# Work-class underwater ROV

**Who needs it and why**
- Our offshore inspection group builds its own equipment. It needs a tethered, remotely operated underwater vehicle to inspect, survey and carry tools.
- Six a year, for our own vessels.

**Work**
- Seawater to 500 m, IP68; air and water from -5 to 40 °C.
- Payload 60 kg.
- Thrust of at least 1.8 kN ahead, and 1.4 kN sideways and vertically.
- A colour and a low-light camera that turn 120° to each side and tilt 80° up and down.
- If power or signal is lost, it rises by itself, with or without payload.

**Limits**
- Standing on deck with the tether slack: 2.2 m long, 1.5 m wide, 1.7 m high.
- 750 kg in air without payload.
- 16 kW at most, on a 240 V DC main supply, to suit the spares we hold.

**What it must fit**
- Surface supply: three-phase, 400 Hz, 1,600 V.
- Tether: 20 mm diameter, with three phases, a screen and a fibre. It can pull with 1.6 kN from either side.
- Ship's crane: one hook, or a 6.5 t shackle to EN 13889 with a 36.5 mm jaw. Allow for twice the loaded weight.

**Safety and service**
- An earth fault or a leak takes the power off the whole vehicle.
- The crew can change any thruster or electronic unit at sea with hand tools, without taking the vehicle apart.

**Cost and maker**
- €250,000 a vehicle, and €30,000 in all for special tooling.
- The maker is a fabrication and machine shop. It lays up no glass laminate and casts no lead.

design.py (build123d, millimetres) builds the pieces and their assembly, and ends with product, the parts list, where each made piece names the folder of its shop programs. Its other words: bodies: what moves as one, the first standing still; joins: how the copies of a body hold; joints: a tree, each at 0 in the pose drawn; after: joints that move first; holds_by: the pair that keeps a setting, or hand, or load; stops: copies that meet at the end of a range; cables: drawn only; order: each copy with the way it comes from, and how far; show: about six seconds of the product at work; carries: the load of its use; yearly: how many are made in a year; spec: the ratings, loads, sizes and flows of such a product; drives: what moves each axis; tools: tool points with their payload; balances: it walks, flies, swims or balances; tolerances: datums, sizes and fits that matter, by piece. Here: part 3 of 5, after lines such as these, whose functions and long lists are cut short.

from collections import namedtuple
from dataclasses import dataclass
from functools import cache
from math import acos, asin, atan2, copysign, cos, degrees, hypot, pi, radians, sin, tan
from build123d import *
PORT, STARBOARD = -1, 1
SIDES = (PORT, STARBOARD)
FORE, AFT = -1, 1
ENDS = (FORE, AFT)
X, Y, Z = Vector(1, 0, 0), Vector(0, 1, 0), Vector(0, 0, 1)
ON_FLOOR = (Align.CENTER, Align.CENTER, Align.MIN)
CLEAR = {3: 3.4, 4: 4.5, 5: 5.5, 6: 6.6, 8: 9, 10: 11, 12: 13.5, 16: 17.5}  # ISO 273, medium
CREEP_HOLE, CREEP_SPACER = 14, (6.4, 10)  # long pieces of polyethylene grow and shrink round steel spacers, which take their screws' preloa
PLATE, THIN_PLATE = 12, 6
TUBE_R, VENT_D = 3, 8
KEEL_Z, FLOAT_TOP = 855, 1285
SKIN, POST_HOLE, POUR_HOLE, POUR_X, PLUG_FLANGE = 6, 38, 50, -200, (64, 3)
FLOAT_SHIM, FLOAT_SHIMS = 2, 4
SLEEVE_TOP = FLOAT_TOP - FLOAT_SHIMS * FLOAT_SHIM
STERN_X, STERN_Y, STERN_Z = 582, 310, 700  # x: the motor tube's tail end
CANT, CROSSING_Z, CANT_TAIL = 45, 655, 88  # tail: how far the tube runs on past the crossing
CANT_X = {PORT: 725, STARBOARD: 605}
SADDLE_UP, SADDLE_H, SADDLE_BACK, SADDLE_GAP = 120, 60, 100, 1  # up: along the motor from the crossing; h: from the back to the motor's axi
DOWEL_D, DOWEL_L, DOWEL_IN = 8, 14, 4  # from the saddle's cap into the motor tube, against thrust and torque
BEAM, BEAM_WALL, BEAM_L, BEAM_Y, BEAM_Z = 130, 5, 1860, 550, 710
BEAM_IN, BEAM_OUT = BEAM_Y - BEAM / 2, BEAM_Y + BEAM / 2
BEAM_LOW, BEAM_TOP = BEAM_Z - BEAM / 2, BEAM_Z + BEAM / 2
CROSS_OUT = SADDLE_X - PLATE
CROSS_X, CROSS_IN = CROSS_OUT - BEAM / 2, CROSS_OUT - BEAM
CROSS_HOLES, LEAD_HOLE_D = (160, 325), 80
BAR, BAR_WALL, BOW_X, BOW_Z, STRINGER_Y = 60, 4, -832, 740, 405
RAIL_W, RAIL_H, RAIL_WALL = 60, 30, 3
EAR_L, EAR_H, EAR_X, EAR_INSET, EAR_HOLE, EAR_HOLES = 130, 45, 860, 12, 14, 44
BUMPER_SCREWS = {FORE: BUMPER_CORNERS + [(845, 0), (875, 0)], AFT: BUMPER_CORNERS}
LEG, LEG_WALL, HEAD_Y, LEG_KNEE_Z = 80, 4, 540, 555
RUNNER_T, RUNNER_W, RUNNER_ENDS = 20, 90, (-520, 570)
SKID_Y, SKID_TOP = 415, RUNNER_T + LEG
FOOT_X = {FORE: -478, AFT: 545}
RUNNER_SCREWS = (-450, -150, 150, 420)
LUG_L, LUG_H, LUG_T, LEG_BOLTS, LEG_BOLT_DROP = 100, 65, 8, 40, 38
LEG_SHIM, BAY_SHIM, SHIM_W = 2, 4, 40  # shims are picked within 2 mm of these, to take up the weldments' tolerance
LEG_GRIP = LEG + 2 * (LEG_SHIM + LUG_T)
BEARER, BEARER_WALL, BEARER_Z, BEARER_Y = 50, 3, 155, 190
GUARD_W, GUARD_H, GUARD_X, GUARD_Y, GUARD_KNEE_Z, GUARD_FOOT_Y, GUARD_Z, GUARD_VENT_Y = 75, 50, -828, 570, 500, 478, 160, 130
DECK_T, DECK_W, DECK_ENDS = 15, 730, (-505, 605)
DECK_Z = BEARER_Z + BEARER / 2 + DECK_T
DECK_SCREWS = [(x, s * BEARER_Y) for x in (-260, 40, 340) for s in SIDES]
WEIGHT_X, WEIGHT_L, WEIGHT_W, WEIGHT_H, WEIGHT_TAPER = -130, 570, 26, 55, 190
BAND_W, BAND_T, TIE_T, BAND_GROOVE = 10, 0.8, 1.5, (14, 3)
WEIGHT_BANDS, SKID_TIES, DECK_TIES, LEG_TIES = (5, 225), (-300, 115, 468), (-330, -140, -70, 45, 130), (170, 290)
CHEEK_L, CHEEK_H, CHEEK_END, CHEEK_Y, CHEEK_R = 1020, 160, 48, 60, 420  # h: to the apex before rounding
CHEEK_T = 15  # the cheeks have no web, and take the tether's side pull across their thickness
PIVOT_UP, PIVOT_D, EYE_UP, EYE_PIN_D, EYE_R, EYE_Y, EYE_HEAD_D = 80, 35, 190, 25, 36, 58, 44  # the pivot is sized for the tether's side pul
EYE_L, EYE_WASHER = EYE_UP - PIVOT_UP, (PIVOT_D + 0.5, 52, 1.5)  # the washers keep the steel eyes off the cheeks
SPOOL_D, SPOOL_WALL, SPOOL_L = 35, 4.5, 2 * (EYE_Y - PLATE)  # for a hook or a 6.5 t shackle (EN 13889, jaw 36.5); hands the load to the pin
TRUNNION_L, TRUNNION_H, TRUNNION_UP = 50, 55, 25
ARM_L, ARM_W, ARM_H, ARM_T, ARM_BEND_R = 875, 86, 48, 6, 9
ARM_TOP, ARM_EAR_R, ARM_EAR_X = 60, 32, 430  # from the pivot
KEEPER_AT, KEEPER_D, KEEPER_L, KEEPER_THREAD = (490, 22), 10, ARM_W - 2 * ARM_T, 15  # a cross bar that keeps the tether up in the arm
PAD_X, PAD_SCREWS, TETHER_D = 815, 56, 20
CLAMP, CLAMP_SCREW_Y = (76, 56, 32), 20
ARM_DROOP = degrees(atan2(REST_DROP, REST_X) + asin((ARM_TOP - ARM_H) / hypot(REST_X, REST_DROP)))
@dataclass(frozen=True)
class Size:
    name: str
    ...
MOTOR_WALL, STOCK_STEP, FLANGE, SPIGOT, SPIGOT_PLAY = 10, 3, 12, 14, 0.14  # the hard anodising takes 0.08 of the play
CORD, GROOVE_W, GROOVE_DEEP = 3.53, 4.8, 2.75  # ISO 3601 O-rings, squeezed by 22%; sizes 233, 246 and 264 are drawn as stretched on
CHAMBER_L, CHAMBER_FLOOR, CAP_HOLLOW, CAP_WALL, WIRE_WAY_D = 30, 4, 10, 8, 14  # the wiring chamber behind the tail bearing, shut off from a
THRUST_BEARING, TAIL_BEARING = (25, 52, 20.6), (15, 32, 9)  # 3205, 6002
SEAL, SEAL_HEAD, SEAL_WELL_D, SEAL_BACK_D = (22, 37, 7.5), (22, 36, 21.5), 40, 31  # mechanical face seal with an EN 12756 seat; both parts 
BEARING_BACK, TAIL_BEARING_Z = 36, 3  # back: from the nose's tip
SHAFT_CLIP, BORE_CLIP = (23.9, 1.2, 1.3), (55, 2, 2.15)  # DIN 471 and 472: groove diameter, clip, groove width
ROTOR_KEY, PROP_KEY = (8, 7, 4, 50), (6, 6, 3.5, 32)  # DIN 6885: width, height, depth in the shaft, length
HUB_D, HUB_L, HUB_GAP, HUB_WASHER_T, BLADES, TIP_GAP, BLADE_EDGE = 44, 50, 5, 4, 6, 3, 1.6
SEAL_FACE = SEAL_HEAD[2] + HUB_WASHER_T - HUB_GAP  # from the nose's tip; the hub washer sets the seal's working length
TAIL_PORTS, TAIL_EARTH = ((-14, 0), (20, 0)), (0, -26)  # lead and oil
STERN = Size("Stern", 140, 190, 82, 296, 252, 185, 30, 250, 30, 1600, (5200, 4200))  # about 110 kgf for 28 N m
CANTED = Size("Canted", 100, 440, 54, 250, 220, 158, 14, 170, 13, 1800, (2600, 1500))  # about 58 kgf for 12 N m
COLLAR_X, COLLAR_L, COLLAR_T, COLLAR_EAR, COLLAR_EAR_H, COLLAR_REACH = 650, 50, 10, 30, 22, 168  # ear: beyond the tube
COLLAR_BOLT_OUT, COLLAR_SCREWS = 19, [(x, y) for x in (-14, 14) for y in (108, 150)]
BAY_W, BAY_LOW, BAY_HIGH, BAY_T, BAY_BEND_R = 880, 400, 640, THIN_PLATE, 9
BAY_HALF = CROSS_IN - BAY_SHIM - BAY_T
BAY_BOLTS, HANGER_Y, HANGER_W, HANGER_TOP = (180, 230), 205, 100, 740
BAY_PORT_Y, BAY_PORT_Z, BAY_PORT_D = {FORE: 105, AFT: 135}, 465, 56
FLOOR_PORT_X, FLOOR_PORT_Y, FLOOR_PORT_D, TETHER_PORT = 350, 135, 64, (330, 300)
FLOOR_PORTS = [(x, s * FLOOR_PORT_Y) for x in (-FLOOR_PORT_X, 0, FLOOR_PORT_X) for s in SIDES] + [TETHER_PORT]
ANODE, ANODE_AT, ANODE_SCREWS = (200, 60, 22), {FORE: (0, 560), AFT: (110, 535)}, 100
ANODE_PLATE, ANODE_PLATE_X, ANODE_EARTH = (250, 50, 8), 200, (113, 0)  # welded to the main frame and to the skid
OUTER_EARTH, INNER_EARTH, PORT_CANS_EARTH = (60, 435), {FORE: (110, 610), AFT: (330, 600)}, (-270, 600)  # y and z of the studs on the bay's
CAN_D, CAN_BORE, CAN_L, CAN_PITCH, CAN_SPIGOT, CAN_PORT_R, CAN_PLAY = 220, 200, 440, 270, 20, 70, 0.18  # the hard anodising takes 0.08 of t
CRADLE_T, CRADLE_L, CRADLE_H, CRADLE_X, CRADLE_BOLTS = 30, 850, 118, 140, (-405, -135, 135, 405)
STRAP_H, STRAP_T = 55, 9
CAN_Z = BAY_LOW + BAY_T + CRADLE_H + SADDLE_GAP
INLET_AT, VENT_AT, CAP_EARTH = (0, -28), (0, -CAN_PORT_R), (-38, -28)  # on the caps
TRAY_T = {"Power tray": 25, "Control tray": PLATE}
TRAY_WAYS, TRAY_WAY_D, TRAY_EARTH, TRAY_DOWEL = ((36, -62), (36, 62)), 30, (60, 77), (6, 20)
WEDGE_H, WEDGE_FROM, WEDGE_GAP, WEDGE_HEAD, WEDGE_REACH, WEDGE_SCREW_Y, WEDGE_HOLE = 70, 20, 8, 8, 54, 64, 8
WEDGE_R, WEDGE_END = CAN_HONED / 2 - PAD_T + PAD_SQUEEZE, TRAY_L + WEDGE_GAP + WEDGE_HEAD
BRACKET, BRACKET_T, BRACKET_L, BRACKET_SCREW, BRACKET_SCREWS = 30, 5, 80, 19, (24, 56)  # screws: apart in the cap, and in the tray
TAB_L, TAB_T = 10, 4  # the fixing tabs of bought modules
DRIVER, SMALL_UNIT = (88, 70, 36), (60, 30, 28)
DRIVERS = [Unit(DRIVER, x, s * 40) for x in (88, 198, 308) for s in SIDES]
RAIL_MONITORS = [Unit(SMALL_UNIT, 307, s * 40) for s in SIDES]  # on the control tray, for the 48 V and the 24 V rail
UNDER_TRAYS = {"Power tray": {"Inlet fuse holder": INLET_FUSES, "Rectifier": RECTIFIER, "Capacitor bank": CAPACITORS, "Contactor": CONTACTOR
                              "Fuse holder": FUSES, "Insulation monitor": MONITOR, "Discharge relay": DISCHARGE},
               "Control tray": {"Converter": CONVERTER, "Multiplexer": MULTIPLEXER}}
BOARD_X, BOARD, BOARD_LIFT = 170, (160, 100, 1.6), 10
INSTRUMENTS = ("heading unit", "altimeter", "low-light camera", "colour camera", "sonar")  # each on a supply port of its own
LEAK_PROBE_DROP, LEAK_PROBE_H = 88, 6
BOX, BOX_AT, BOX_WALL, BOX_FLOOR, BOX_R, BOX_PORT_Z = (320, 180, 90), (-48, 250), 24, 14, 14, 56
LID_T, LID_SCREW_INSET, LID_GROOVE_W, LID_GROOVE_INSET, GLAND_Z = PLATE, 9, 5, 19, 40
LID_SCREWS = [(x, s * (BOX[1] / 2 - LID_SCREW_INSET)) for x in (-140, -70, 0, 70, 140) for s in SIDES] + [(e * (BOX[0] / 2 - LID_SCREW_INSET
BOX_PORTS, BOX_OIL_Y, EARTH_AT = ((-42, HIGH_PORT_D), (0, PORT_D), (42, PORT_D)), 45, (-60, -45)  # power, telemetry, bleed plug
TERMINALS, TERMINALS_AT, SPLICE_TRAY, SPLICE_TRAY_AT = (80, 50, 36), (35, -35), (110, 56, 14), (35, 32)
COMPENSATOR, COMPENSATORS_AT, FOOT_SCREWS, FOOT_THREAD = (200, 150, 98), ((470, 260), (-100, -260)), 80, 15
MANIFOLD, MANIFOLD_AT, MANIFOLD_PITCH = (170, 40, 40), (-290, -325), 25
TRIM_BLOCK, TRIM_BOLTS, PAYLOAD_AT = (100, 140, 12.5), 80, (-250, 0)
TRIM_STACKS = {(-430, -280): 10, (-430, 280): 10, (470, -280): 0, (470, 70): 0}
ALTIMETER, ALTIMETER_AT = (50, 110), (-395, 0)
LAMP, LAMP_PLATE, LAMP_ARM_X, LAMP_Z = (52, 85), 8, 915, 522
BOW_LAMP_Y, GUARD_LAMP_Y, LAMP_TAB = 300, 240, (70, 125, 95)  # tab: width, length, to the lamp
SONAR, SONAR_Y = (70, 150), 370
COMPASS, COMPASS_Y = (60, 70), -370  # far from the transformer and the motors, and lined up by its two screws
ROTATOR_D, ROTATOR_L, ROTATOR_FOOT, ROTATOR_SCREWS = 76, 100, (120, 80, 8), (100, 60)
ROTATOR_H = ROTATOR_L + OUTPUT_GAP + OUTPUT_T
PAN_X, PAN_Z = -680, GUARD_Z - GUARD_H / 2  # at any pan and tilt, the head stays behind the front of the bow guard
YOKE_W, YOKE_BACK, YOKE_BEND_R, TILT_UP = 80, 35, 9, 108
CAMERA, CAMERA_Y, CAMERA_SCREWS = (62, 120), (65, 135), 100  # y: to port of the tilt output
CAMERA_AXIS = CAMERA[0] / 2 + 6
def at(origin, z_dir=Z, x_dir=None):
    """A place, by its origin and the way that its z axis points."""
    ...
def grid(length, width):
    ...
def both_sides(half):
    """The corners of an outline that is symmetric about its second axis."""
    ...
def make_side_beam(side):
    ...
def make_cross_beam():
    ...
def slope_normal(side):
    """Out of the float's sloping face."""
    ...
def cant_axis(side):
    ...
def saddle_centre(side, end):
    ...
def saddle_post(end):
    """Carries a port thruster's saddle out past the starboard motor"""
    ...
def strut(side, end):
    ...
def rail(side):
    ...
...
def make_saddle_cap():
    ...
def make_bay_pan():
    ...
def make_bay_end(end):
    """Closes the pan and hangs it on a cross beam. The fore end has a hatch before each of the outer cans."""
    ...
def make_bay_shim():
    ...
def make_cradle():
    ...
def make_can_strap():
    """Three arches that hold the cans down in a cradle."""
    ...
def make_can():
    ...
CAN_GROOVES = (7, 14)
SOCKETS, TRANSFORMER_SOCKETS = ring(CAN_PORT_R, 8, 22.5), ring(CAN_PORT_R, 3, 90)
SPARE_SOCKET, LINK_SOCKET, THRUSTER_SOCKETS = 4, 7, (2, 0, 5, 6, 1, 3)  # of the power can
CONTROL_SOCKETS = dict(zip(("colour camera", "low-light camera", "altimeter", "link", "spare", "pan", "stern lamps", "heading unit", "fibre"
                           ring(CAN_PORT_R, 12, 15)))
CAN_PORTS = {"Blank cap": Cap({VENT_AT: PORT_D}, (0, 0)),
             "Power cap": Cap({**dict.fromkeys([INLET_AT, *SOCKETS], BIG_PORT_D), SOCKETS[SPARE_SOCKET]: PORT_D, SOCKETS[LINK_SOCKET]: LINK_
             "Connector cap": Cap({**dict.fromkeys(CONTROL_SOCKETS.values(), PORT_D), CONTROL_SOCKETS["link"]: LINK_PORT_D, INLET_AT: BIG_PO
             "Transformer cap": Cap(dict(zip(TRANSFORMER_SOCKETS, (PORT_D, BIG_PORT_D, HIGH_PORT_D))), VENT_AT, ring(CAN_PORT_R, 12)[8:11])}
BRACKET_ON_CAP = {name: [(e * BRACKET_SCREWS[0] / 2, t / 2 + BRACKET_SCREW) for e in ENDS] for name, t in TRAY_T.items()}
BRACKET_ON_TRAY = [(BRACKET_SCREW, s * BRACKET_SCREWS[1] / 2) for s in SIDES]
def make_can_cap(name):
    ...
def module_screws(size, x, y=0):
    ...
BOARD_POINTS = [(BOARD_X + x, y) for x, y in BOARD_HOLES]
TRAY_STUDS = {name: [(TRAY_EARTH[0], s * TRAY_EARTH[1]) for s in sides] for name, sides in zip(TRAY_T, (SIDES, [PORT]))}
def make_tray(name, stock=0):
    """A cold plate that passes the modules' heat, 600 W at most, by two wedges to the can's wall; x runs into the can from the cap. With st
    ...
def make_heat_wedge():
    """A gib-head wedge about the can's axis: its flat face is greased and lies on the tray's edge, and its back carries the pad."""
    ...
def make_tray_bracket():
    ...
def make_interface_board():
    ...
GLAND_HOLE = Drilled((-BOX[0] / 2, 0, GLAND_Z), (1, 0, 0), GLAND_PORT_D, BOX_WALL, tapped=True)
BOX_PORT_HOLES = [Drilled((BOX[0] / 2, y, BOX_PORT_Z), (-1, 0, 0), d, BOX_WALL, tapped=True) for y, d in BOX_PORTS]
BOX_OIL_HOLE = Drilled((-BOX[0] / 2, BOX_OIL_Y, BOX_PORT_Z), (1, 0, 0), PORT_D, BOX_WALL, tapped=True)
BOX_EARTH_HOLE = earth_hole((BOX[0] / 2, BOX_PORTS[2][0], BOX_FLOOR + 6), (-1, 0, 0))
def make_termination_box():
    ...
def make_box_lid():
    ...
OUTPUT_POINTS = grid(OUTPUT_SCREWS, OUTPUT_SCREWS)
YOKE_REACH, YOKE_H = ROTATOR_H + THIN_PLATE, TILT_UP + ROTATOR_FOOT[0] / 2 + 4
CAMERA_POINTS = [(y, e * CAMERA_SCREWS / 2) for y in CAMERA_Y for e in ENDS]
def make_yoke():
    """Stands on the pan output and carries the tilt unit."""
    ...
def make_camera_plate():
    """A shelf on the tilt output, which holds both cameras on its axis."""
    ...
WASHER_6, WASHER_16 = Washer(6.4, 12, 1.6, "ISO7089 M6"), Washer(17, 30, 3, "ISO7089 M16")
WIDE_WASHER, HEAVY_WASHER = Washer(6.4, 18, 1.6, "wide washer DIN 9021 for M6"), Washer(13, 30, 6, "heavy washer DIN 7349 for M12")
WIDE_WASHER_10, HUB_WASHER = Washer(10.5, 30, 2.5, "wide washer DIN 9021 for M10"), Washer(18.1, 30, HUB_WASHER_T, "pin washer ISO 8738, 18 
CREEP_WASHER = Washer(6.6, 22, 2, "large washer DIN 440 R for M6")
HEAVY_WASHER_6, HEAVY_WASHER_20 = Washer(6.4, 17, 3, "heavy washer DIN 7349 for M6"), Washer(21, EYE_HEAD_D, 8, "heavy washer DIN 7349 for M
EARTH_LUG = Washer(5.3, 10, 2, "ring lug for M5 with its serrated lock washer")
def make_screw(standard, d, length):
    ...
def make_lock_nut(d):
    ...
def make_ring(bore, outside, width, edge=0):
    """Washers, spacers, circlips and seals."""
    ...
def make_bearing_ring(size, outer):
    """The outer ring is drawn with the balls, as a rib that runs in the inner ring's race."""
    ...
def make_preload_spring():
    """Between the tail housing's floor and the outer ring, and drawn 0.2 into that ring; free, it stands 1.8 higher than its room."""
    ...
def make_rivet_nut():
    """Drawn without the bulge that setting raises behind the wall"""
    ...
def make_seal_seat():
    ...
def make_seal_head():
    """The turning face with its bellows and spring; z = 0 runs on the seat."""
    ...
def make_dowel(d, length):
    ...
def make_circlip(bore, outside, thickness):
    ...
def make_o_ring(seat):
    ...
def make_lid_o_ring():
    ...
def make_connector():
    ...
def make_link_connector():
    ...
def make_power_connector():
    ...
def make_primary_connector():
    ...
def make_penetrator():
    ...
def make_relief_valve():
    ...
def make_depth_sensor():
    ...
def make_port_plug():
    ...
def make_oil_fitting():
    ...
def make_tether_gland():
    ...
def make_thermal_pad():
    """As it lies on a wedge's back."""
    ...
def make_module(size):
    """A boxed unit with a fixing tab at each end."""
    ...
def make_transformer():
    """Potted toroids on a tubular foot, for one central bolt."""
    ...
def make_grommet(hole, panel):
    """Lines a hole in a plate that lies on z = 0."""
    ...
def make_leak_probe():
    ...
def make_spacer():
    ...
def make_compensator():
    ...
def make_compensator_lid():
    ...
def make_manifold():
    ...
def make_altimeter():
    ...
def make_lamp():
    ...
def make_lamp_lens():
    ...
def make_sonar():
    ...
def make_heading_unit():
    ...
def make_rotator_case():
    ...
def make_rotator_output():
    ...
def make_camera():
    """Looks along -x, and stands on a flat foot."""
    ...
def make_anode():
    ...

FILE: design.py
def make_trim_weight():
    with BuildPart() as part:
        with BuildSketch(Plane.XZ):
            Polygon((0, 0), (WEIGHT_L, 0), (WEIGHT_L, 12), (WEIGHT_L - WEIGHT_TAPER, WEIGHT_H), (25, WEIGHT_H), (0, WEIGHT_H - 25), align=None)
        extrude(amount=WEIGHT_W / 2, both=True)
        with Locations((SKID_TIES[1] - WEIGHT_X, 0, 0)):  # over the runner's middle tie
            Box(BAND_GROOVE[0], WEIGHT_W, BAND_GROOVE[1], align=ON_FLOOR, mode=Mode.SUBTRACT)
    return part.part


def make_trim_block():
    return plate(oblong(*TRIM_BLOCK[:2]), TRIM_BLOCK[2], [(0, s * TRIM_BOLTS / 2, CLEAR[10]) for s in SIDES], radius=10)


def make_band(corners, thickness=TIE_T):
    """A band or tie drawn tight round an outline."""
    with BuildPart() as part:
        with BuildSketch() as sketch:
            inside = Polygon(*corners, align=None)
            offset(amount=thickness)
            add(inside, mode=Mode.SUBTRACT)
        extrude(sketch.sketch, amount=BAND_W / 2, both=True)
    return part.part


def skid_band(*above):
    return both_sides([(RUNNER_W / 2, BAND_GROOVE[1]), (RUNNER_W / 2, RUNNER_T), (LEG / 2, SKID_TOP), *above])


DECK_BAND = [(DECK_TIE_X, BEARER_Z - BEARER / 2), (DECK_TIE_X + BEARER, BEARER_Z - BEARER / 2), (DECK_ENDS[1], DECK_Z - DECK_T), (DECK_ENDS[1], DECK_Z), (DECK_TIE_X, DECK_Z)]


# ======== Places
@dataclass(frozen=True)
class Thruster:
    joint: str
    size: Size
    place: Location
    hand: int

    def z(self, z):
        return self.place * Pos(0, 0, z)


def stern_place(side):
    return at((STERN_X, side * STERN_Y, STERN_Z), X, Y)


def canted_place(side, end):
    return at(Vector(end * CANT_X[side], 0, CROSSING_Z) - cant_axis(side) * CANT_TAIL, cant_axis(side), X * side)


SIDE_NAME, END_NAME = {PORT: "port", STARBOARD: "starboard"}, {FORE: "fore", AFT: "aft"}
STERNS = [Thruster(f"{SIDE_NAME[s]} stern thruster", STERN, stern_place(s), s) for s in SIDES]
CANTS = [Thruster(f"{SIDE_NAME[s]} {END_NAME[e]} thruster", CANTED, canted_place(s, e), s * e) for e in ENDS for s in SIDES]
THRUSTERS = STERNS + CANTS
CORNERS = [(s, e) for e in ENDS for s in SIDES]
FLIP = Rot(180, 0, 0)


def saddle_place(side, end):
    return at(saddle_centre(side, end), cant_axis(side), cant_axis(side).cross(X * end))


SADDLES = [saddle_place(s, e) for s, e in CORNERS]
HALF_TURN = Rot(0, 0, 180)


def collar_place(side):
    return at((COLLAR_X, side * STERN_Y, STERN_Z), X * side, Y * side)


def bumper_place(side, end):
    return at((end * BEAM_L / 2, side * BEAM_OUT, BEAM_Z), Z * side * end, X * end)


def lug_place(side, end, face):
    top = leg_point(side, end, HEAD_Y, BEAM_LOW - LEG_BOLT_DROP) + Z * LEG_BOLT_DROP
    return at(top + Y * face * (LEG / 2 + LEG_SHIM), Y * face, X * face)


def bay_end_place(end):
    return at((end * BAY_HALF, 0, BAY_LOW), X * end, Y * end)


def cradle_place(end, z):
    return at((end * CRADLE_X - CRADLE_T / 2, 0, z), X, Y)


# Each can starts at its ported cap, which faces forward
POWER_CAN, CONTROL_CAN, TRANSFORMER_CAN = CANS = [at((-CAN_L / 2, y, CAN_Z), X, Y) for y in (-CAN_PITCH, CAN_PITCH, 0)]
PORTED_CAPS = ("Power cap", "Connector cap", "Transformer cap")
FAR_CAP = Pos(0, 0, CAN_L) * FLIP
CAN_CAPS = [can * cap for can in CANS for cap in (Pos(), FAR_CAP)]
TRAY_AXIS = at((0, 0, CAN_SPIGOT), Y, Z)
TRAYS = {name: can * TRAY_AXIS * Pos(0, 0, -t / 2) for can, (name, t) in zip(CANS, TRAY_T.items())}
TRAY_TOPS = {name: tray * Pos(0, 0, TRAY_T[name]) for name, tray in TRAYS.items()}
POWER_TRAY, CONTROL_TRAY = TRAYS.values()
WEDGES = [can * TRAY_AXIS * turn for can in CANS[:2] for turn in (FLIP, Pos())]
BOX_PLACE = at((*BOX_AT, DECK_Z + BOX[1] / 2), Y, -X)
# Each kind of module: its size and its places
MODULES = {"Motor driver": (DRIVER, [TRAY_TOPS["Power tray"] * unit.place for unit in DRIVERS]),
           "Rail monitor": (SMALL_UNIT, [TRAY_TOPS["Control tray"] * unit.place for unit in RAIL_MONITORS]),
           **{name: (unit.size, [TRAYS[tray] * unit.place * FLIP]) for tray, units in UNDER_TRAYS.items() for name, unit in units.items()},
           "Terminal strip": (TERMINALS, [BOX_PLACE * Pos(*TERMINALS_AT, BOX_FLOOR)]), "Splice tray": (SPLICE_TRAY, [BOX_PLACE * Pos(*SPLICE_TRAY_AT, BOX_FLOOR)])}
MODULE_SCREWS = [(name, place * Pos(*p, TAB_T)) for name, (size, places) in MODULES.items() for place in places for p in module_screws(size, 0)]


def port(cap, point):
    return cap * Pos(*point, -FLANGE) * FLIP


def box_face(hole):
    return BOX_PLACE * at(hole.start, -Vector(hole.along))


THRUSTER_PORTS = [[port(t.z(-CHAMBER_L), p) for p in TAIL_PORTS] for t in THRUSTERS]  # lead, oil
POWER_PORTS, CONTROL_PORTS = [port(POWER_CAN, p) for p in SOCKETS], {name: port(CONTROL_CAN, p) for name, p in CONTROL_SOCKETS.items()}
POWER_INLET, DEPTH_PORT = (port(can, INLET_AT) for can in CANS[:2])
TRANSFORMER_PORTS = [port(TRANSFORMER_CAN, p) for p in TRANSFORMER_SOCKETS]  # oil, secondary, primary
VENTS = [port(can * FAR_CAP, VENT_AT) for can in CANS]  # the dry cans' relief valves, and the transformer's bleed plug
BOX_OUTLETS, BOX_OIL, GLAND_PLACE = [box_face(hole) for hole in BOX_PORT_HOLES], box_face(BOX_OIL_HOLE), box_face(GLAND_HOLE)
# Each voltage has a shell or an insert of its own, so that no lead fits the socket of another
FITTINGS = {
    "Bulkhead connector": [CONTROL_PORTS[name] for name in INSTRUMENTS],
    "Rotator connector": [CONTROL_PORTS["pan"], CONTROL_PORTS["tilt"]],
    "Lamp connector": [CONTROL_PORTS["bow lamps"], CONTROL_PORTS["stern lamps"]],
    "Link connector": [POWER_PORTS[LINK_SOCKET], CONTROL_PORTS["link"]],
    "Thruster connector": [p[0] for p in THRUSTER_PORTS[2:]] + [POWER_PORTS[i] for i in THRUSTER_SOCKETS],
    "Thruster penetrator": [p[0] for p in THRUSTER_PORTS[:2]],  # no hand reaches into the cross beam, so a stern thruster's lead and hose part at their far ends
    "Power connector": [TRANSFORMER_PORTS[1], POWER_INLET],
    "Primary connector": [BOX_OUTLETS[0], TRANSFORMER_PORTS[2]],
    "Fibre connector": [BOX_OUTLETS[1], CONTROL_PORTS["fibre"]],
    "Oil fitting": [p[1] for p in THRUSTER_PORTS] + [TRANSFORMER_PORTS[0], BOX_OIL],
    "Relief valve": VENTS[:2],
    "Port plug": [VENTS[2], POWER_PORTS[SPARE_SOCKET], BOX_OUTLETS[2], CONTROL_PORTS["spare"]],
    "Depth sensor": [DEPTH_PORT],
}

BEAM_GROMMETS = [at((x, s * STERN_Y, STERN_Z), X) for x, s in ((CROSS_IN, PORT), (CROSS_IN, STARBOARD), (-CROSS_IN - BEAM_WALL, STARBOARD), (-CROSS_OUT, STARBOARD))]

END_GROMMETS = [bay_end_place(e) * Pos(s * BAY_PORT_Y[e], BAY_PORT_Z - BAY_LOW) for s, e in CORNERS]
RAIL_PADS = [at(strut(s, e).b - slope_normal(s) * RAIL_H, -slope_normal(s)) for s, e in CORNERS]
TRIM_BLOCKS = [Pos(*p, DECK_Z + i * TRIM_BLOCK[2]) for p, count in TRIM_STACKS.items() for i in range(count)]

# The outer faces of the anode plates: inside the port stringer, and ahead of the deck
ANODE_PLATES = [at((ANODE_PLATE_X, BAR / 2 - STRINGER_Y + ANODE_PLATE[2], BEAM_LOW + BAR / 2), Y),
                at((FOOT_X[FORE] - BEARER / 2 - ANODE_PLATE[2], 0, BEARER_Z - 5), -X, -Y)]
ANODES = [bay_end_place(e) * Pos(ANODE_AT[e][0], ANODE_AT[e][1] - BAY_LOW, BAY_T) for e in ENDS] + ANODE_PLATES

# Faces that take an earth stud. They are masked from all coats, as are the anodes' seats, and the seats of the screws that bond caps, housings and noses to their tubes
THRUSTER_EARTHS = [port(t.z(-CHAMBER_L), TAIL_EARTH) for t in THRUSTERS]
STATOR_EARTHS = [t.place * Pos(*TAIL_EARTH, -CHAMBER_FLOOR) * FLIP for t in THRUSTERS]
CAN_EARTHS = [port(can * FAR_CAP, CAN_PORTS["Blank cap"].earth) for can in CANS]
CAP_EARTHS = [(port(can, CAN_PORTS[name].earth), *(can * Pos(*p, CAN_SPIGOT) for p in CAN_PORTS[name].inner_earths)) for can, name in zip(CANS, PORTED_CAPS)]  # outside, then inside
TRAY_EARTHS = [[tray * Pos(p) * FLIP for p in TRAY_STUDS[name]] for name, tray in TRAYS.items()]
BOX_EARTHS = [BOX_PLACE * Pos(*EARTH_AT, BOX_FLOOR), box_face(BOX_EARTH_HOLE)]
FRAME_EARTHS = [face * Pos(ANODE_EARTH) for face in ANODE_PLATES]
OUTER_EARTHS = {(s, e): at((e * (BAY_HALF + BAY_T), s * OUTER_EARTH[0], OUTER_EARTH[1]), X * e) for s, e in CORNERS}
INNER_EARTHS = {(s, e): at((e * BAY_HALF, s * INNER_EARTH[e][0], INNER_EARTH[e][1]), X * -e) for s, e in CORNERS}
PORT_CANS_FACE = at((BAY_HALF, *PORT_CANS_EARTH), -X)
EARTHS = [*THRUSTER_EARTHS, *STATOR_EARTHS, *CAN_EARTHS, *(face for faces in CAP_EARTHS + TRAY_EARTHS for face in faces), *BOX_EARTHS, *FRAME_EARTHS,
          *OUTER_EARTHS.values(), *INNER_EARTHS.values(), PORT_CANS_FACE]
# Each conductor has its own lug. No stud takes more than two, and each keeps 6 of thread
TWIN_EARTHS = [*STATOR_EARTHS, CAP_EARTHS[0][1], CAP_EARTHS[1][1], TRAY_EARTHS[0][0], BOX_EARTHS[0], *(OUTER_EARTHS[s, FORE] for s in SIDES), *(INNER_EARTHS[s, AFT] for s in SIDES),
               INNER_EARTHS[PORT, FORE], PORT_CANS_FACE]
SINGLE_EARTHS = [face for face in EARTHS if face not in TWIN_EARTHS]

# Rivet nuts, by the tube that they sit in
RIVET_NUTS = ([(f"{SIDE_NAME[s].title()} side beam-1", at((e * x, s * BEAM_OUT, BEAM_Z + z), Y * s)) for s in SIDES for e in ENDS for x, z in BUMPER_SCREWS[e]]
              + [(f"Skid tube-{i + 1}", Pos(x, s * SKID_Y, RUNNER_T) * FLIP) for i, s in enumerate(SIDES) for x in RUNNER_SCREWS]
              + [(f"Deck bearer-{1 + (y > 0)}", Pos(x, y, DECK_Z - DECK_T)) for x, y in DECK_SCREWS] + [("Guard bar-1", Pos(p)) for p in COMPASS_FEET])

LIFT = at((0, 0, FLOAT_TOP), -Y, X)  # plates of the lift beam stand in this plane
PIVOT = Vector(0, 0, FLOAT_TOP + PIVOT_UP)
ARM = Location(PIVOT, (0, ARM_DROOP, 0))
TIE_L = 740

LAMP_TABS = ([at((BOW_X + BAR / 2, s * BOW_LAMP_Y, BOW_Z + BAR / 2 - 12), X, -Y) for s in SIDES]
             + [at((GUARD_X + GUARD_W / 2, s * GUARD_LAMP_Y, GUARD_Z - GUARD_H / 2 + 8), X, Y) for s in SIDES])
LAMPS = [tab * Pos(0, LAMP_TAB[2], 0) * FLIP for tab in LAMP_TABS] + [at((LAMP_ARM_X + LAMP_PLATE / 2, s * STERN_Y, LAMP_Z), X) for s in SIDES]
PAN = Pos(PAN_X, 0, PAN_Z)
YOKE = PAN * Pos(0, YOKE_REACH, ROTATOR_H) * Rot(0, 0, -90)
TILT = PAN * at((0, ROTATOR_H, ROTATOR_H + TILT_UP), -Y, Z)
CAMERA_PLATE = PAN * Pos(0, 0, ROTATOR_H + TILT_UP - CAMERA_AXIS - THIN_PLATE) * Rot(0, 0, -90)
CAMERAS = [CAMERA_PLATE * Pos(y, 0, THIN_PLATE) * Rot(0, 0, 90) for y in CAMERA_Y]
COMPASS_PLACE = Pos(GUARD_X, COMPASS_Y, GUARD_Z + GUARD_H / 2)
SONAR_PLACE = Pos(GUARD_X, SONAR_Y, GUARD_Z + GUARD_H / 2)

# Each kind of screw: standard, diameter, length, and where its head bears
SCREWS = {
    "Tail screw": ("ISO4762", 5, 50, [port(t.z(-CHAMBER_L), p) for t in THRUSTERS for p in cap_screws(t.size.d)]),
    "Nose screw": ("ISO4762", 5, 20, [t.z(t.size.length + FLANGE) * Pos(p) for t in THRUSTERS for p in cap_screws(t.size.d)]),
    "Spider screw": ("ISO4762", 5, 20, [t.z(t.size.tip) * Pos(p) for t in THRUSTERS for p in SPIDER_SCREWS]),
    "Stern duct screw": ("ISO10642", 6, 35, [t.z(STERN.tip - PLATE - STERN.duct_lead) * at(h.start, -Vector(h.along), Z) * Pos(0, 0, -0.58) for t in STERNS for h in duct_holes(STERN)]),
    "Canted duct screw": ("ISO10642", 6, 25, [t.z(CANTED.tip - PLATE - CANTED.duct_lead) * at(h.start, -Vector(h.along), Z) * Pos(0, 0, -0.58) for t in CANTS for h in duct_holes(CANTED)]),
    "Saddle screw": ("ISO4762", 8, 30, [place * HALF_TURN * at(h.start, Y) for place in SADDLES for h in pinch_holes(CANTED)]),
    "Shelf screw": ("ISO10642", 8, 25, [Pos(COLLAR_X + x, s * (STERN_Y + y), BEAM_TOP - 0.04) for s in SIDES for x, y in COLLAR_SCREWS]),
    "Collar screw": ("ISO4762", 8, 30, [collar_place(s) * HALF_TURN * at(h.start, Y) for s in SIDES for h in pinch_holes(STERN)]),
    "Bumper screw": ("ISO10642", 6, 40, [bumper_place(s, e) * at(h.start, Y) * Pos(0, 0, -0.08) for s, e in CORNERS for h in bumper_holes(e)]),
    "Leg bolt": ("ISO4017", 12, 120, [at(p + Y * s * LEG_GRIP / 2, Y * s) for s, e in CORNERS for p in leg_bolts(s, e)]),
    "Runner screw": ("ISO4762", 6, 25, [Pos(x, s * SKID_Y, RUNNER_SINK[1] - CREEP_WASHER.t) * FLIP for s in SIDES for x in RUNNER_SCREWS]),
    "Deck screw": ("ISO4762", 6, 30, [Pos(*p, DECK_Z + CREEP_WASHER.t) for p in DECK_SCREWS]),
    "Deck unit screw": ("ISO4762", 6, 30, [Pos(*p, DECK_Z - DECK_T - WIDE_WASHER.t) * FLIP for p in DECK_UNIT_SCREWS + DECK_BOX_SCREWS]),
    "Trim bolt": ("ISO4017", 10, 160, [Pos(*p, DECK_Z - DECK_T - WIDE_WASHER_10.t) * FLIP for p in DECK_TRIM_BOLTS]),
    "Lid screw": ("ISO4762", 6, 25, [BOX_PLACE * Pos(*p, BOX[2] + LID_T + WASHER_6.t) for p in LID_SCREWS]),
    "Earth stud": ("ISO4762", 5, 8, [face * Pos(0, 0, EARTH_LUG.t) for face in SINGLE_EARTHS]),
    "Twin earth stud": ("ISO4762", 5, 10, [face * Pos(0, 0, 2 * EARTH_LUG.t) for face in TWIN_EARTHS]),
    "Bay bolt": ("ISO4017", 10, 160, [at((e * CROSS_OUT, s * y, BEAM_Z), X * e) for e in ENDS for s in SIDES for y in BAY_BOLTS]),
    "Cradle screw": ("ISO4017", 10, 35, [Pos(e * CRADLE_X, y, BAY_LOW) * FLIP for e in ENDS for y in CRADLE_BOLTS]),
    "Strap screw": ("DIN6921", 10, 90, [Pos(e * CRADLE_X, y, CAN_Z + SADDLE_GAP + STRAP_H) for e in ENDS for y in CRADLE_BOLTS]),
    "Anode screw": ("ISO4762", 6, 16, [anode * Pos(*p, 10) for anode in ANODES for p in ANODE_POINTS]),
    "Can screw": ("ISO4762", 5, 30, [port(cap, p) for cap in CAN_CAPS for p in cap_screws(CAN_D)]),
    "Bracket screw": ("ISO4762", 6, 16, [can * Pos(*p, CAN_SPIGOT + BRACKET_T) for can, points in zip(CANS, BRACKET_ON_CAP.values()) for p in points]),
    "Tray screw": ("ISO4762", 6, 16, [top * Pos(*p, BRACKET_T) for top in TRAY_TOPS.values() for p in BRACKET_ON_TRAY]),
    "Wedge screw": ("ISO4762", 6, 30, [wedge * at((WEDGE_END + HEAVY_WASHER_6.t, WEDGE_SCREW_Y, 0), X) for wedge in WEDGES]),
    "Module screw": ("ISO4762", 4, 10, [place for _, place in MODULE_SCREWS]),
    "Board screw": ("ISO4762", 3, 16, [TRAY_TOPS["Control tray"] * Pos(*p, BOARD_LIFT + BOARD[2]) for p in BOARD_POINTS]),
    "Transformer screw": ("ISO4762", 12, 40, [TRANSFORMER_CAN * Pos(0, 0, CAN_SPIGOT + 25)]),
    "Trunnion bolt": ("ISO4017", 12, 35, [at((e * CROSS_X, s * (CHEEK_Y + CHEEK_T), FLOAT_TOP + TRUNNION_UP), Y * s) for s, e in CORNERS]),
    "Lift tie": ("ROD", 16, TIE_L, [Pos(e * CROSS_X, 0, FLOAT_TOP + TRUNNION_H - 5) for e in ENDS]),
    "Pad eye screw": ("ISO4762", 6, 25, [ARM * Pos(PAD_X + x, y, ARM_TOP + 4) for x, y in grid(PAD_SCREWS, 2 * CLAMP_SCREW_Y)]),
    "Keeper screw": ("ISO4762", 6, 16, [ARM * at(h.start, -Vector(h.along)) for h in KEEPER_HOLES]),
    "Lamp screw": ("ISO4762", 8, 20, [lamp * Pos(0, 0, -LAMP_PLATE) * FLIP for lamp in LAMPS]),
    "Sonar screw": ("ISO4762", 8, 60, [SONAR_PLACE * Pos(0, 0, -GUARD_H) * FLIP]),
    "Heading unit screw": ("ISO4762", 6, 20, [Pos(p) * Pos(0, 0, THIN_PLATE) for p in COMPASS_FEET]),
    "Rotator screw": ("ISO4762", 6, 16, [unit * Pos(*p, ROTATOR_FOOT[2]) for unit in (PAN, TILT) for p in grid(*ROTATOR_SCREWS)]),
    "Output screw": ("ISO4762", 6, 16, [unit * Pos(*p, ROTATOR_H + THIN_PLATE) for unit in (PAN, TILT) for p in OUTPUT_POINTS]),
    "Camera screw": ("ISO4762", 6, 16, [CAMERA_PLATE * Pos(p) * FLIP for p in CAMERA_POINTS]),
}
# Screws take thread lock, but for those with a lock nut or a serrated washer, and those in or next to plastics, where it would not cure or would crack them
LOCKS = {**dict.fromkeys(("Leg bolt", "Bay bolt", "Trim bolt", "Earth stud", "Twin earth stud"), ""),
         **dict.fromkeys(("Cradle screw", "Strap screw", "Stern duct screw", "Canted duct screw", "Wedge screw"), " with nylon locking patch"),
         "Lift tie": " with thread lock, A4-70"}
NUTS = {
    "Propeller nut": (12, [t.z(t.size.tip + HUB_GAP + HUB_L + HEAVY_WASHER.t) for t in THRUSTERS]),
    "Leg nut": (12, [p * Pos(0, 0, -LEG_GRIP) * FLIP for p in SCREWS["Leg bolt"][3]]),
    "Bay nut": (10, [p * Pos(0, 0, -BEAM - BAY_SHIM - BAY_T) * FLIP for p in SCREWS["Bay bolt"][3]]),
    "Trim nut": (10, [Pos(*p, DECK_Z + DECK_TRIM_HOLES[p] * TRIM_BLOCK[2] + WIDE_WASHER_10.t) for p in DECK_TRIM_BOLTS]),
    "Tie nut": (16, [Pos(e * CROSS_X, 0, BEAM_LOW - PLATE - WASHER_16.t) * FLIP for e in ENDS]),
    "Pivot nut": (20, [at(PIVOT + Y * (CHEEK_Y + CHEEK_T + HEAVY_WASHER_20.t), Y)]),
    "Lift pin nut": (20, [at((0, EYE_Y + HEAVY_WASHER_20.t, FLOAT_TOP + EYE_UP), Y)]),
}
WASHERS = {
    "Propeller washer": (HEAVY_WASHER, NUTS["Propeller nut"][1]),
    "Tie washer": (WASHER_16, NUTS["Tie nut"][1]),
    "Hub washer": (HUB_WASHER, [t.z(t.size.tip + HUB_GAP) for t in THRUSTERS]),
    "Lift pin washer": (HEAVY_WASHER_20, NUTS["Lift pin nut"][1]),
    "Pivot washer": (HEAVY_WASHER_20, NUTS["Pivot nut"][1]),
    "Wedge washer": (HEAVY_WASHER_6, SCREWS["Wedge screw"][3]),
    "Lid washer": (WASHER_6, SCREWS["Lid screw"][3]),
    "Trim washer": (WIDE_WASHER_10, SCREWS["Trim bolt"][3] + NUTS["Trim nut"][1]),
    "Runner washer": (CREEP_WASHER, SCREWS["Runner screw"][3]),
    "Deck washer": (CREEP_WASHER, SCREWS["Deck screw"][3]),
    "Deck unit washer": (WIDE_WASHER, SCREWS["Deck unit screw"][3]),
    "Earth lug": (EARTH_LUG, [face * Pos(0, 0, EARTH_LUG.t) for face in SINGLE_EARTHS + TWIN_EARTHS] + SCREWS["Twin earth stud"][3]),
}


def screws(name):
    return [place * make_screw(*SCREWS[name][:3]) for place in SCREWS[name][3]]


def nuts(name):
    return [place * make_lock_nut(NUTS[name][0]) for place in NUTS[name][1]]


def washers(name):
    kind, places = WASHERS[name]
    return [place * Pos(0, 0, -kind.t) * make_ring(kind.bore, kind.d, kind.t) for place in places]


def set_out(shape, places):
    return [place * shape for place in places]


def modules(name):
    size, places = MODULES[name]
    return set_out(make_module(size), places)


def thrust_bearing(t):
    return t.z(t.size.tip - BEARING_BACK - THRUST_BEARING[2])


def seal_face(t):
    return t.z(t.size.tip - SEAL_FACE)


def o_ring_places(t):
    """On the tail cap, the tail housing and the nose."""
    return [t.z(z) for z in (SPIGOT / 2 - CHAMBER_L, SPIGOT / 2, t.size.length - SPIGOT / 2)]


def key_place(t, which):
    key, seat, middle = keyways(t.size)[which]
    return t.place * at((seat / 2 - key[2], 0, middle), X, Z)


def propellers(thrusters, hand):
    return set_out(make_propeller(thrusters[0].size, hand), [t.z(t.size.tip + HUB_GAP) for t in thrusters if t.hand == hand])


if __name__ == "__main__":
    assembly = Compound(children=[
        Location((0, -BEAM_Y, BEAM_Z)) * make_side_beam(PORT),  # Port side beam-1
        Location((0, BEAM_Y, BEAM_Z)) * make_side_beam(STARBOARD),  # Starboard side beam-1
        *set_out(make_cross_beam(), [Location((e * CROSS_X, 0, BEAM_Z), (0, 0, 90)) for e in ENDS]),  # Cross beam
        *set_out(make_tube("Stringer"), [stringer(s).place for s in SIDES]),  # Stringer
        *set_out(make_tube("Float strut"), [strut(s, e).place for s, e in CORNERS]),  # Float strut
        rail(PORT).place * make_tube("Port float rail"),  # Port float rail-1
        rail(STARBOARD).place * make_tube("Starboard float rail"),  # Starboard float rail-1
        BOW_BAR.place * make_tube("Bow bar"),  # Bow bar-1
        *set_out(make_tube("Guard head"), [guard_members(s)[1].place for s in SIDES]),  # Guard head
        *set_out(make_tube("Guard leg"), [guard_members(s)[0].place for s in SIDES]),  # Guard leg
        GUARD_BAR.place * make_tube("Guard bar"),  # Guard bar-1
        *set_out(make_saddle_plate(), [at((e * CROSS_OUT, 0, CROSSING_Z), X * e, Y * e) for e in ENDS]),  # Saddle plate
        *set_out(make_tube("Saddle post"), [saddle_post(e).place for e in ENDS]),  # Saddle post
        *set_out(make_sleeve("Tie sleeve"), [Pos(e * CROSS_X, 0, SLEEVE_TOP) for e in ENDS]),  # Tie sleeve
        *set_out(make_anode_plate(), [face * Pos(0, 0, -ANODE_PLATE[2]) for face in ANODE_PLATES]),  # Anode plate
        *set_out(make_bow_tab(), [at((BOW_X + BAR / 2, s * BOW_LAMP_Y, BOW_Z + BAR / 2 - TUBE_R - THIN_PLATE), Z, -Y) for s in SIDES]),  # Bow tab
        *set_out(make_tie_plate(), [Pos(e * CROSS_X, 0, BEAM_LOW - PLATE) for e in ENDS]),  # Tie plate
        Location((CROSS_OUT, -BEAM_IN, BEAM_TOP - PLATE)) * make_shelf(PORT),  # Port thruster shelf-1
        Location((CROSS_OUT, BEAM_IN, BEAM_TOP - PLATE)) * make_shelf(STARBOARD),  # Starboard thruster shelf-1
        *set_out(make_gusset(), [Location((-CROSS_OUT, s * BEAM_IN, BEAM_TOP - THIN_PLATE - TUBE_R), (0, 0, 135 + 45 * s)) for s in SIDES]),  # Gusset
        *set_out(make_tie_down_ear(), [at((EAR_X, s * BEAM_Y + f * (BEAM / 2 - EAR_INSET) + THIN_PLATE / 2, BEAM_TOP), -Y) for s in SIDES for f in SIDES]),  # Tie-down ear
        *set_out(make_leg_lug(), [lug_place(s, e, f) for s, e in CORNERS for f in SIDES]),  # Leg lug
        *set_out(make_lamp_tab(), LAMP_TABS),  # Lamp tab
        *set_out(make_lamp_arm(), [at((LAMP_ARM_X - s * LAMP_PLATE / 2, s * STERN_Y, STERN_Z), X * s, Y * s) for s in SIDES]),  # Lamp arm
        PAN * Pos(0, 0, -PLATE) * make_pan_plate(),  # Pan plate-1
        *set_out(make_sleeve("Bay sleeve"), SCREWS["Bay bolt"][3]),  # Bay sleeve
        *set_out(make_sleeve("Leg sleeve"), [bolt * Pos(0, 0, -LUG_T - LEG_SHIM) for bolt in SCREWS["Leg bolt"][3]]),  # Leg sleeve
        *set_out(make_leg_shim(), [lug_place(s, e, f) * Pos(0, LEG_BOLT_DROP, -LEG_SHIM) for s, e in CORNERS for f in SIDES]),  # Leg shim
        *set_out(make_rivet_nut(), [place for _, place in RIVET_NUTS]),  # Rivet nut
        *set_out(make_grommet(LEAD_HOLE_D, BEAM_WALL), BEAM_GROMMETS),  # Beam grommet
        SONAR_PLACE * make_sleeve("Sonar sleeve"),  # Sonar sleeve-1
        *set_out(make_bumper(FORE), [bumper_place(s, FORE) for s in SIDES]),  # Bow bumper
        *set_out(make_bumper(AFT), [bumper_place(s, AFT) for s in SIDES]),  # Stern bumper

        *set_out(make_skid_tube(), [skid(s).place for s in SIDES]),  # Skid tube
        *set_out(make_tube("Fore leg"), [leg_members(s, FORE)[0].place for s in SIDES]),  # Fore leg
        *set_out(make_tube("Fore leg head"), [leg_members(s, FORE)[1].place for s in SIDES]),  # Fore leg head
        leg_members(PORT, AFT)[0].place * make_tube("Port aft leg"),  # Port aft leg-1
        leg_members(STARBOARD, AFT)[0].place * make_tube("Starboard aft leg"),  # Starboard aft leg-1
        leg_members(PORT, AFT)[1].place * make_tube("Port aft leg head"),  # Port aft leg head-1
        leg_members(STARBOARD, AFT)[1].place * make_tube("Starboard aft leg head"),  # Starboard aft leg head-1
        deck_cross(FORE).place * make_tube("Fore deck cross tube"),  # Fore deck cross tube-1
        deck_cross(AFT).place * make_tube("Aft deck cross tube"),  # Aft deck cross tube-1
        *set_out(make_tube("Deck bearer"), [deck_bearer(s).place for s in SIDES]),  # Deck bearer
        *set_out(make_runner(), [Pos(0, s * SKID_Y, 0) for s in SIDES]),  # Runner
        *set_out(make_ring(*CREEP_SPACER, RUNNER_T - RUNNER_SINK[1]), [Pos(x, s * SKID_Y, RUNNER_SINK[1]) for s in SIDES for x in RUNNER_SCREWS]),  # Runner spacer
        Location((0, 0, DECK_Z - DECK_T)) * make_deck(),  # Deck-1
        *set_out(make_ring(*CREEP_SPACER, DECK_T), [Pos(*p, DECK_Z - DECK_T) for p in DECK_SCREWS]),  # Deck spacer
        *set_out(make_trim_weight(), [Pos(WEIGHT_X, s * SKID_Y, SKID_TOP) for s in SIDES]),  # Trim weight
        *set_out(make_trim_block(), TRIM_BLOCKS),  # Trim block
        *set_out(make_band(skid_band((WEIGHT_W / 2, SKID_TOP + WEIGHT_H)), BAND_T), [at((x, s * SKID_Y, 0), X, Y) for s in SIDES for x in WEIGHT_BANDS]),  # Weight band
        *set_out(make_band(skid_band()), [at((x, s * SKID_Y, 0), X, Y) for s in SIDES for x in SKID_TIES]),  # Runner tie
        *set_out(make_band(DECK_BAND), [at((0, y, 0), -Y, X) for y in DECK_TIES]),  # Deck tie
        *set_out(make_band(oblong(LEG, LEG)), [leg_members(PORT, FORE)[0].place * Pos(0, 0, z) for z in LEG_TIES]),  # Leg tie

        Location((0, 0, 0)) * make_float_skin(),  # Float skin-1
        Location((0, 0, 0)) * make_float_core(),  # Float core-1
        Location((0, 0, FLOAT_TOP)) * make_tether_well(),  # Tether well-1
        Location((POUR_X, 0, KEEL_Z)) * make_float_plug(),  # Float plug-1
        *set_out(make_rail_pad(), RAIL_PADS),  # Rail pad
        *set_out(make_float_shim(), [Pos(e * CROSS_X, 0, SLEEVE_TOP + i * FLOAT_SHIM) for i in range(FLOAT_SHIMS) for e in ENDS]),  # Float shim
        *set_out(make_lift_cheek(), [LIFT * Pos(0, 0, -s * (CHEEK_Y + CHEEK_T / 2) - CHEEK_T / 2) for s in SIDES]),  # Lift cheek
        *set_out(make_lift_eye(), [LIFT * Pos(0, PIVOT_UP, -s * (EYE_Y - PLATE / 2) - PLATE / 2) for s in SIDES]),  # Lift eye
        *set_out(make_ring(*EYE_WASHER), [at(PIVOT + Y * s * CHEEK_Y, Y * -s) for s in SIDES]),  # Eye washer
        *set_out(make_trunnion(), [Pos(e * CROSS_X, 0, FLOAT_TOP + TRUNNION_H / 2) for e in ENDS]),  # Trunnion
        at((0, -EYE_Y, FLOAT_TOP + EYE_UP), Y) * make_lift_pin(),  # Lift pin-1
        at((0, SPOOL_L / 2, FLOAT_TOP + EYE_UP), Y) * make_lift_spool(),  # Lift spool-1
        at(PIVOT - Y * (CHEEK_Y + CHEEK_T), Y) * make_pivot_pin(),  # Pivot pin-1
        ARM * make_tether_arm(),  # Tether arm-1
        at(PIVOT + Y * ARM_W / 2, Y) * make_arm_hub(),  # Arm hub-1
        *set_out(make_arm_bush(), [at(PIVOT + Y * s * ARM_W / 2, Y * -s) for s in SIDES]),  # Arm bush
        ARM * Pos(PAD_X, 0, ARM_TOP - ARM_T - CLAMP[2] / 2) * make_tether_fairlead(),  # Tether fairlead-1
        ARM * Pos(PAD_X, 0, ARM_TOP) * make_pad_eye(),  # Pad eye-1
        ARM * at((KEEPER_AT[0], -KEEPER_L / 2, KEEPER_AT[1]), Y) * make_tether_keeper(),  # Tether keeper-1

        *set_out(make_motor_tube(STERN), [t.place for t in STERNS]),  # Stern motor tube
        *set_out(make_motor_tube(CANTED), [t.place * Rot(0, 0, 90 - 90 * s * e) for t, (s, e) in zip(CANTS, CORNERS)]),  # Canted motor tube

        *set_out(make_tail_housing(STERN), [t.place for t in STERNS]),  # Stern tail housing
        *set_out(make_tail_housing(CANTED), [t.place for t in CANTS]),  # Canted tail housing
        *set_out(make_tail_cap(STERN), [t.z(-CHAMBER_L) for t in STERNS]),  # Stern tail cap
        *set_out(make_tail_cap(CANTED), [t.z(-CHAMBER_L) for t in CANTS]),  # Canted tail cap
        *set_out(make_nose(STERN), [t.z(STERN.length) for t in STERNS]),  # Stern nose
        *set_out(make_nose(CANTED), [t.z(CANTED.length) for t in CANTS]),  # Canted nose
        *set_out(make_shaft(STERN), [t.place for t in STERNS]),  # Stern shaft
        *set_out(make_shaft(CANTED), [t.place for t in CANTS]),  # Canted shaft
        *set_out(make_stator(STERN), [t.place for t in STERNS]),  # Stern stator
        *set_out(make_stator(CANTED), [t.place for t in CANTS]),  # Canted stator
        *set_out(make_rotor(STERN), [t.place for t in STERNS]),  # Stern rotor
        *set_out(make_rotor(CANTED), [t.place for t in CANTS]),  # Canted rotor
        *set_out(make_o_ring(STERN.seat), [p for t in STERNS for p in o_ring_places(t)]),  # Stern O-ring
        *set_out(make_o_ring(CANTED.seat), [p for t in CANTS for p in o_ring_places(t)]),  # Canted O-ring
        *set_out(make_spider(STERN), [t.z(STERN.tip - PLATE) for t in STERNS]),  # Stern spider
        *set_out(make_spider(CANTED), [t.z(CANTED.tip - PLATE) for t in CANTS]),  # Canted spider
        *set_out(make_duct(STERN), [t.z(STERN.tip - PLATE - STERN.duct_lead) for t in STERNS]),  # Stern duct
        *set_out(make_duct(CANTED), [t.z(CANTED.tip - PLATE - CANTED.duct_lead) for t in CANTS]),  # Canted duct
        *propellers(STERNS, 1),  # Stern right-hand propeller
        *propellers(STERNS, -1),  # Stern left-hand propeller
        *propellers(CANTS, 1),  # Canted right-hand propeller
        *propellers(CANTS, -1),  # Canted left-hand propeller
        *set_out(make_bearing_ring(THRUST_BEARING, False), [thrust_bearing(t) for t in THRUSTERS]),  # Thrust bearing inner ring
        *set_out(make_bearing_ring(THRUST_BEARING, True), [thrust_bearing(t) for t in THRUSTERS]),  # Thrust bearing outer ring
        *set_out(make_bearing_ring(TAIL_BEARING, False), [t.z(TAIL_BEARING_Z) for t in THRUSTERS]),  # Tail bearing inner ring
        *set_out(make_bearing_ring(TAIL_BEARING, True), [t.z(TAIL_BEARING_Z) for t in THRUSTERS]),  # Tail bearing outer ring
        *set_out(make_preload_spring(), [t.z(1) for t in THRUSTERS]),  # Bearing preload spring
        *set_out(make_circlip(SHAFT_CLIP[0], 30, SHAFT_CLIP[1]), [t.z(t.size.tip - BEARING_BACK) for t in THRUSTERS]),  # Shaft circlip
        *set_out(make_circlip(46, *BORE_CLIP[:2]), [thrust_bearing(t) * Pos(0, 0, -BORE_CLIP[1]) for t in THRUSTERS]),  # Bore circlip
        *set_out(make_seal_seat(), [seal_face(t) * Pos(0, 0, -SEAL[2]) for t in THRUSTERS]),  # Shaft seal
        *set_out(make_seal_head(), [seal_face(t) for t in THRUSTERS]),  # Shaft seal head
        *set_out(make_key(ROTOR_KEY), [key_place(t, 0) for t in THRUSTERS]),  # Rotor key
        *set_out(make_key(PROP_KEY), [key_place(t, 1) for t in THRUSTERS]),  # Propeller key
        *set_out(make_saddle(), SADDLES),  # Saddle
        *set_out(make_saddle_cap(), [place * HALF_TURN for place in SADDLES]),  # Saddle cap
        *set_out(make_dowel(DOWEL_D, DOWEL_L), [at(saddle_centre(s, e) + X * e * (CANTED.d / 2 - DOWEL_IN), X * e) for s, e in CORNERS]),  # Saddle dowel
        *set_out(make_collar(), [collar_place(s) for s in SIDES]),  # Collar
        *set_out(make_collar_cap(), [collar_place(s) * HALF_TURN for s in SIDES]),  # Collar cap
        *set_out(make_connector(), FITTINGS["Bulkhead connector"]),  # Bulkhead connector
        *set_out(make_connector(), FITTINGS["Rotator connector"]),  # Rotator connector
        *set_out(make_connector(), FITTINGS["Lamp connector"]),  # Lamp connector
        *set_out(make_link_connector(), FITTINGS["Link connector"]),  # Link connector
        *set_out(make_power_connector(), FITTINGS["Thruster connector"]),  # Thruster connector
        *set_out(make_penetrator(), FITTINGS["Thruster penetrator"]),  # Thruster penetrator
        *set_out(make_power_connector(), FITTINGS["Power connector"]),  # Power connector
        *set_out(make_primary_connector(), FITTINGS["Primary connector"]),  # Primary connector
        *set_out(make_connector(), FITTINGS["Fibre connector"]),  # Fibre connector
        *set_out(make_oil_fitting(), FITTINGS["Oil fitting"]),  # Oil fitting
        *set_out(make_port_plug(), FITTINGS["Port plug"]),  # Port plug
        *set_out(make_relief_valve(), FITTINGS["Relief valve"]),  # Relief valve
        DEPTH_PORT * make_depth_sensor(),  # Depth sensor-1

        Location((0, 0, BAY_LOW)) * make_bay_pan(),  # Bay pan-1
        bay_end_place(FORE) * make_bay_end(FORE),  # Fore bay end-1
        bay_end_place(AFT) * make_bay_end(AFT),  # Bay end-1
        *set_out(make_bay_shim(), [at((e * CROSS_IN, s * HANGER_Y, BEAM_Z), X * -e) for s, e in CORNERS]),  # Bay shim
        *set_out(make_grommet(FLOOR_PORT_D, BAY_T), [Pos(*p, BAY_LOW) for p in FLOOR_PORTS]),  # Floor grommet
        *set_out(make_grommet(BAY_PORT_D, BAY_T), END_GROMMETS),  # End grommet
        *set_out(make_anode(), ANODES),  # Anode
        *set_out(make_cradle(), [cradle_place(e, BAY_LOW + BAY_T) for e in ENDS]),  # Can cradle
        *set_out(make_can_strap(), [cradle_place(e, CAN_Z) for e in ENDS]),  # Can strap
        *set_out(make_can(), CANS),  # Pressure can
        POWER_CAN * make_can_cap("Power cap"),  # Power cap-1
        CONTROL_CAN * make_can_cap("Connector cap"),  # Connector cap-1
        TRANSFORMER_CAN * make_can_cap("Transformer cap"),  # Transformer cap-1
        *set_out(make_can_cap("Blank cap"), [can * FAR_CAP for can in CANS]),  # Blank cap
        *set_out(make_o_ring(CAN_BORE), [cap * Pos(0, 0, z) for cap in CAN_CAPS for z in CAN_GROOVES]),  # Can O-ring
        POWER_TRAY * make_tray("Power tray"),  # Power tray-1
        CONTROL_TRAY * make_tray("Control tray"),  # Control tray-1
        *set_out(make_tray_bracket(), TRAY_TOPS.values()),  # Tray bracket
        *set_out(make_dowel(*TRAY_DOWEL), [can * Pos(0, 0, CAN_SPIGOT - TRAY_DOWEL[1] / 2) for can in CANS[:2]]),  # Tray dowel
        *set_out(make_heat_wedge(), WEDGES),  # Heat wedge
        *set_out(make_thermal_pad(), WEDGES),  # Thermal pad
        *modules("Motor driver"),  # Motor driver
        *modules("Inlet fuse holder"),  # Inlet fuse holder
        *modules("Rectifier"),  # Rectifier
        *modules("Capacitor bank"),  # Capacitor bank
        *modules("Contactor"),  # Contactor
        *modules("Precharge relay"),  # Precharge relay
        *modules("Fuse holder"),  # Fuse holder
        *modules("Insulation monitor"),  # Insulation monitor
        *modules("Discharge relay"),  # Discharge relay
        *modules("Converter"),  # Converter
        *modules("Multiplexer"),  # Multiplexer
        *modules("Rail monitor"),  # Rail monitor
        *modules("Terminal strip"),  # Terminal strip
        *modules("Splice tray"),  # Splice tray
        TRAY_TOPS["Control tray"] * Pos(BOARD_X, 0, BOARD_LIFT) * make_interface_board(),  # Interface board-1
        *set_out(make_leak_probe(), [can * Pos(0, -LEAK_PROBE_DROP, CAN_SPIGOT) for can in CANS[:2]]),  # Leak probe
        *set_out(make_spacer(), [TRAY_TOPS["Control tray"] * Pos(p) for p in BOARD_POINTS]),  # Board spacer
        TRANSFORMER_CAN * Pos(0, 0, CAN_SPIGOT) * make_transformer(),  # Transformer-1

        BOX_PLACE * make_termination_box(),  # Termination box-1
        BOX_PLACE * Pos(0, 0, BOX[2] - GROOVE_DEEP + CORD / 2) * make_lid_o_ring(),  # Lid O-ring-1
        BOX_PLACE * Pos(0, 0, BOX[2]) * make_box_lid(),  # Box lid-1
        GLAND_PLACE * make_tether_gland(),  # Tether gland-1
        *set_out(make_compensator(), [Pos(*p, DECK_Z) for p in COMPENSATORS_AT]),  # Compensator
        *set_out(make_compensator_lid(), [Pos(*p, DECK_Z) for p in COMPENSATORS_AT]),  # Compensator lid
        Location((*MANIFOLD_AT, DECK_Z)) * make_manifold(),  # Oil manifold-1
        Location((*ALTIMETER_AT, DECK_Z)) * make_altimeter(),  # Altimeter-1
        *set_out(make_lamp(), LAMPS),  # Lamp
        *set_out(make_lamp_lens(), LAMPS),  # Lamp lens
        SONAR_PLACE * make_sonar(),  # Sonar-1
        COMPASS_PLACE * make_heading_unit(),  # Heading unit-1
        *set_out(make_rotator_case(), [PAN, TILT]),  # Rotator case
        *set_out(make_rotator_output(), [PAN, TILT]),  # Rotator output
        YOKE * make_yoke(),  # Yoke-1
        CAMERA_PLATE * make_camera_plate(),  # Camera plate-1
        CAMERAS[1] * make_camera(),  # Colour camera-1
        CAMERAS[0] * make_camera(),  # Low-light camera-1

        *screws("Tail screw"),  # Tail screw
        *screws("Nose screw"),  # Nose screw
        *screws("Spider screw"),  # Spider screw
        *screws("Stern duct screw"),  # Stern duct screw
        *screws("Canted duct screw"),  # Canted duct screw
        *screws("Saddle screw"),  # Saddle screw
        *screws("Shelf screw"),  # Shelf screw
        *screws("Collar screw"),  # Collar screw
        *screws("Bumper screw"),  # Bumper screw
        *screws("Leg bolt"),  # Leg bolt
        *screws("Runner screw"),  # Runner screw
        *screws("Deck screw"),  # Deck screw
        *screws("Deck unit screw"),  # Deck unit screw
        *screws("Trim bolt"),  # Trim bolt
        *screws("Lid screw"),  # Lid screw
        *screws("Earth stud"),  # Earth stud
        *screws("Twin earth stud"),  # Twin earth stud
        *screws("Bay bolt"),  # Bay bolt
        *screws("Cradle screw"),  # Cradle screw
        *screws("Strap screw"),  # Strap screw
        *screws("Anode screw"),  # Anode screw
        *screws("Can screw"),  # Can screw
        *screws("Bracket screw"),  # Bracket screw
        *screws("Tray screw"),  # Tray screw
        *screws("Wedge screw"),  # Wedge screw
        *screws("Module screw"),  # Module screw
        *screws("Board screw"),  # Board screw
        *screws("Transformer screw"),  # Transformer screw
        *screws("Trunnion bolt"),  # Trunnion bolt
        *screws("Lift tie"),  # Lift tie
        *screws("Pad eye screw"),  # Pad eye screw
        *screws("Keeper screw"),  # Keeper screw
        *screws("Lamp screw"),  # Lamp screw
        *screws("Sonar screw"),  # Sonar screw
        *screws("Heading unit screw"),  # Heading unit screw
        *screws("Rotator screw"),  # Rotator screw
        *screws("Output screw"),  # Output screw
        *screws("Camera screw"),  # Camera screw
        *nuts("Propeller nut"),  # Propeller nut
        *nuts("Leg nut"),  # Leg nut
        *nuts("Bay nut"),  # Bay nut
        *nuts("Trim nut"),  # Trim nut
        *nuts("Tie nut"),  # Tie nut
        *nuts("Pivot nut"),  # Pivot nut
        *nuts("Lift pin nut"),  # Lift pin nut
        *washers("Propeller washer"),  # Propeller washer
        *washers("Hub washer"),  # Hub washer
        *washers("Tie washer"),  # Tie washer
        *washers("Lift pin washer"),  # Lift pin washer
        *washers("Pivot washer"),  # Pivot washer
        *washers("Wedge washer"),  # Wedge washer
        *washers("Trim washer"),  # Trim washer
        *washers("Runner washer"),  # Runner washer
        *washers("Deck washer"),  # Deck washer
        *washers("Deck unit washer"),  # Deck unit washer
        *washers("Earth lug"),  # Earth lug
        *washers("Lid washer"),  # Lid washer
    ])


# ======== The product
def n(name, *numbers):
    return [f"{name}-{i}" for i in numbers]


def every(name, count):
    return n(name, *range(1, count + 1))
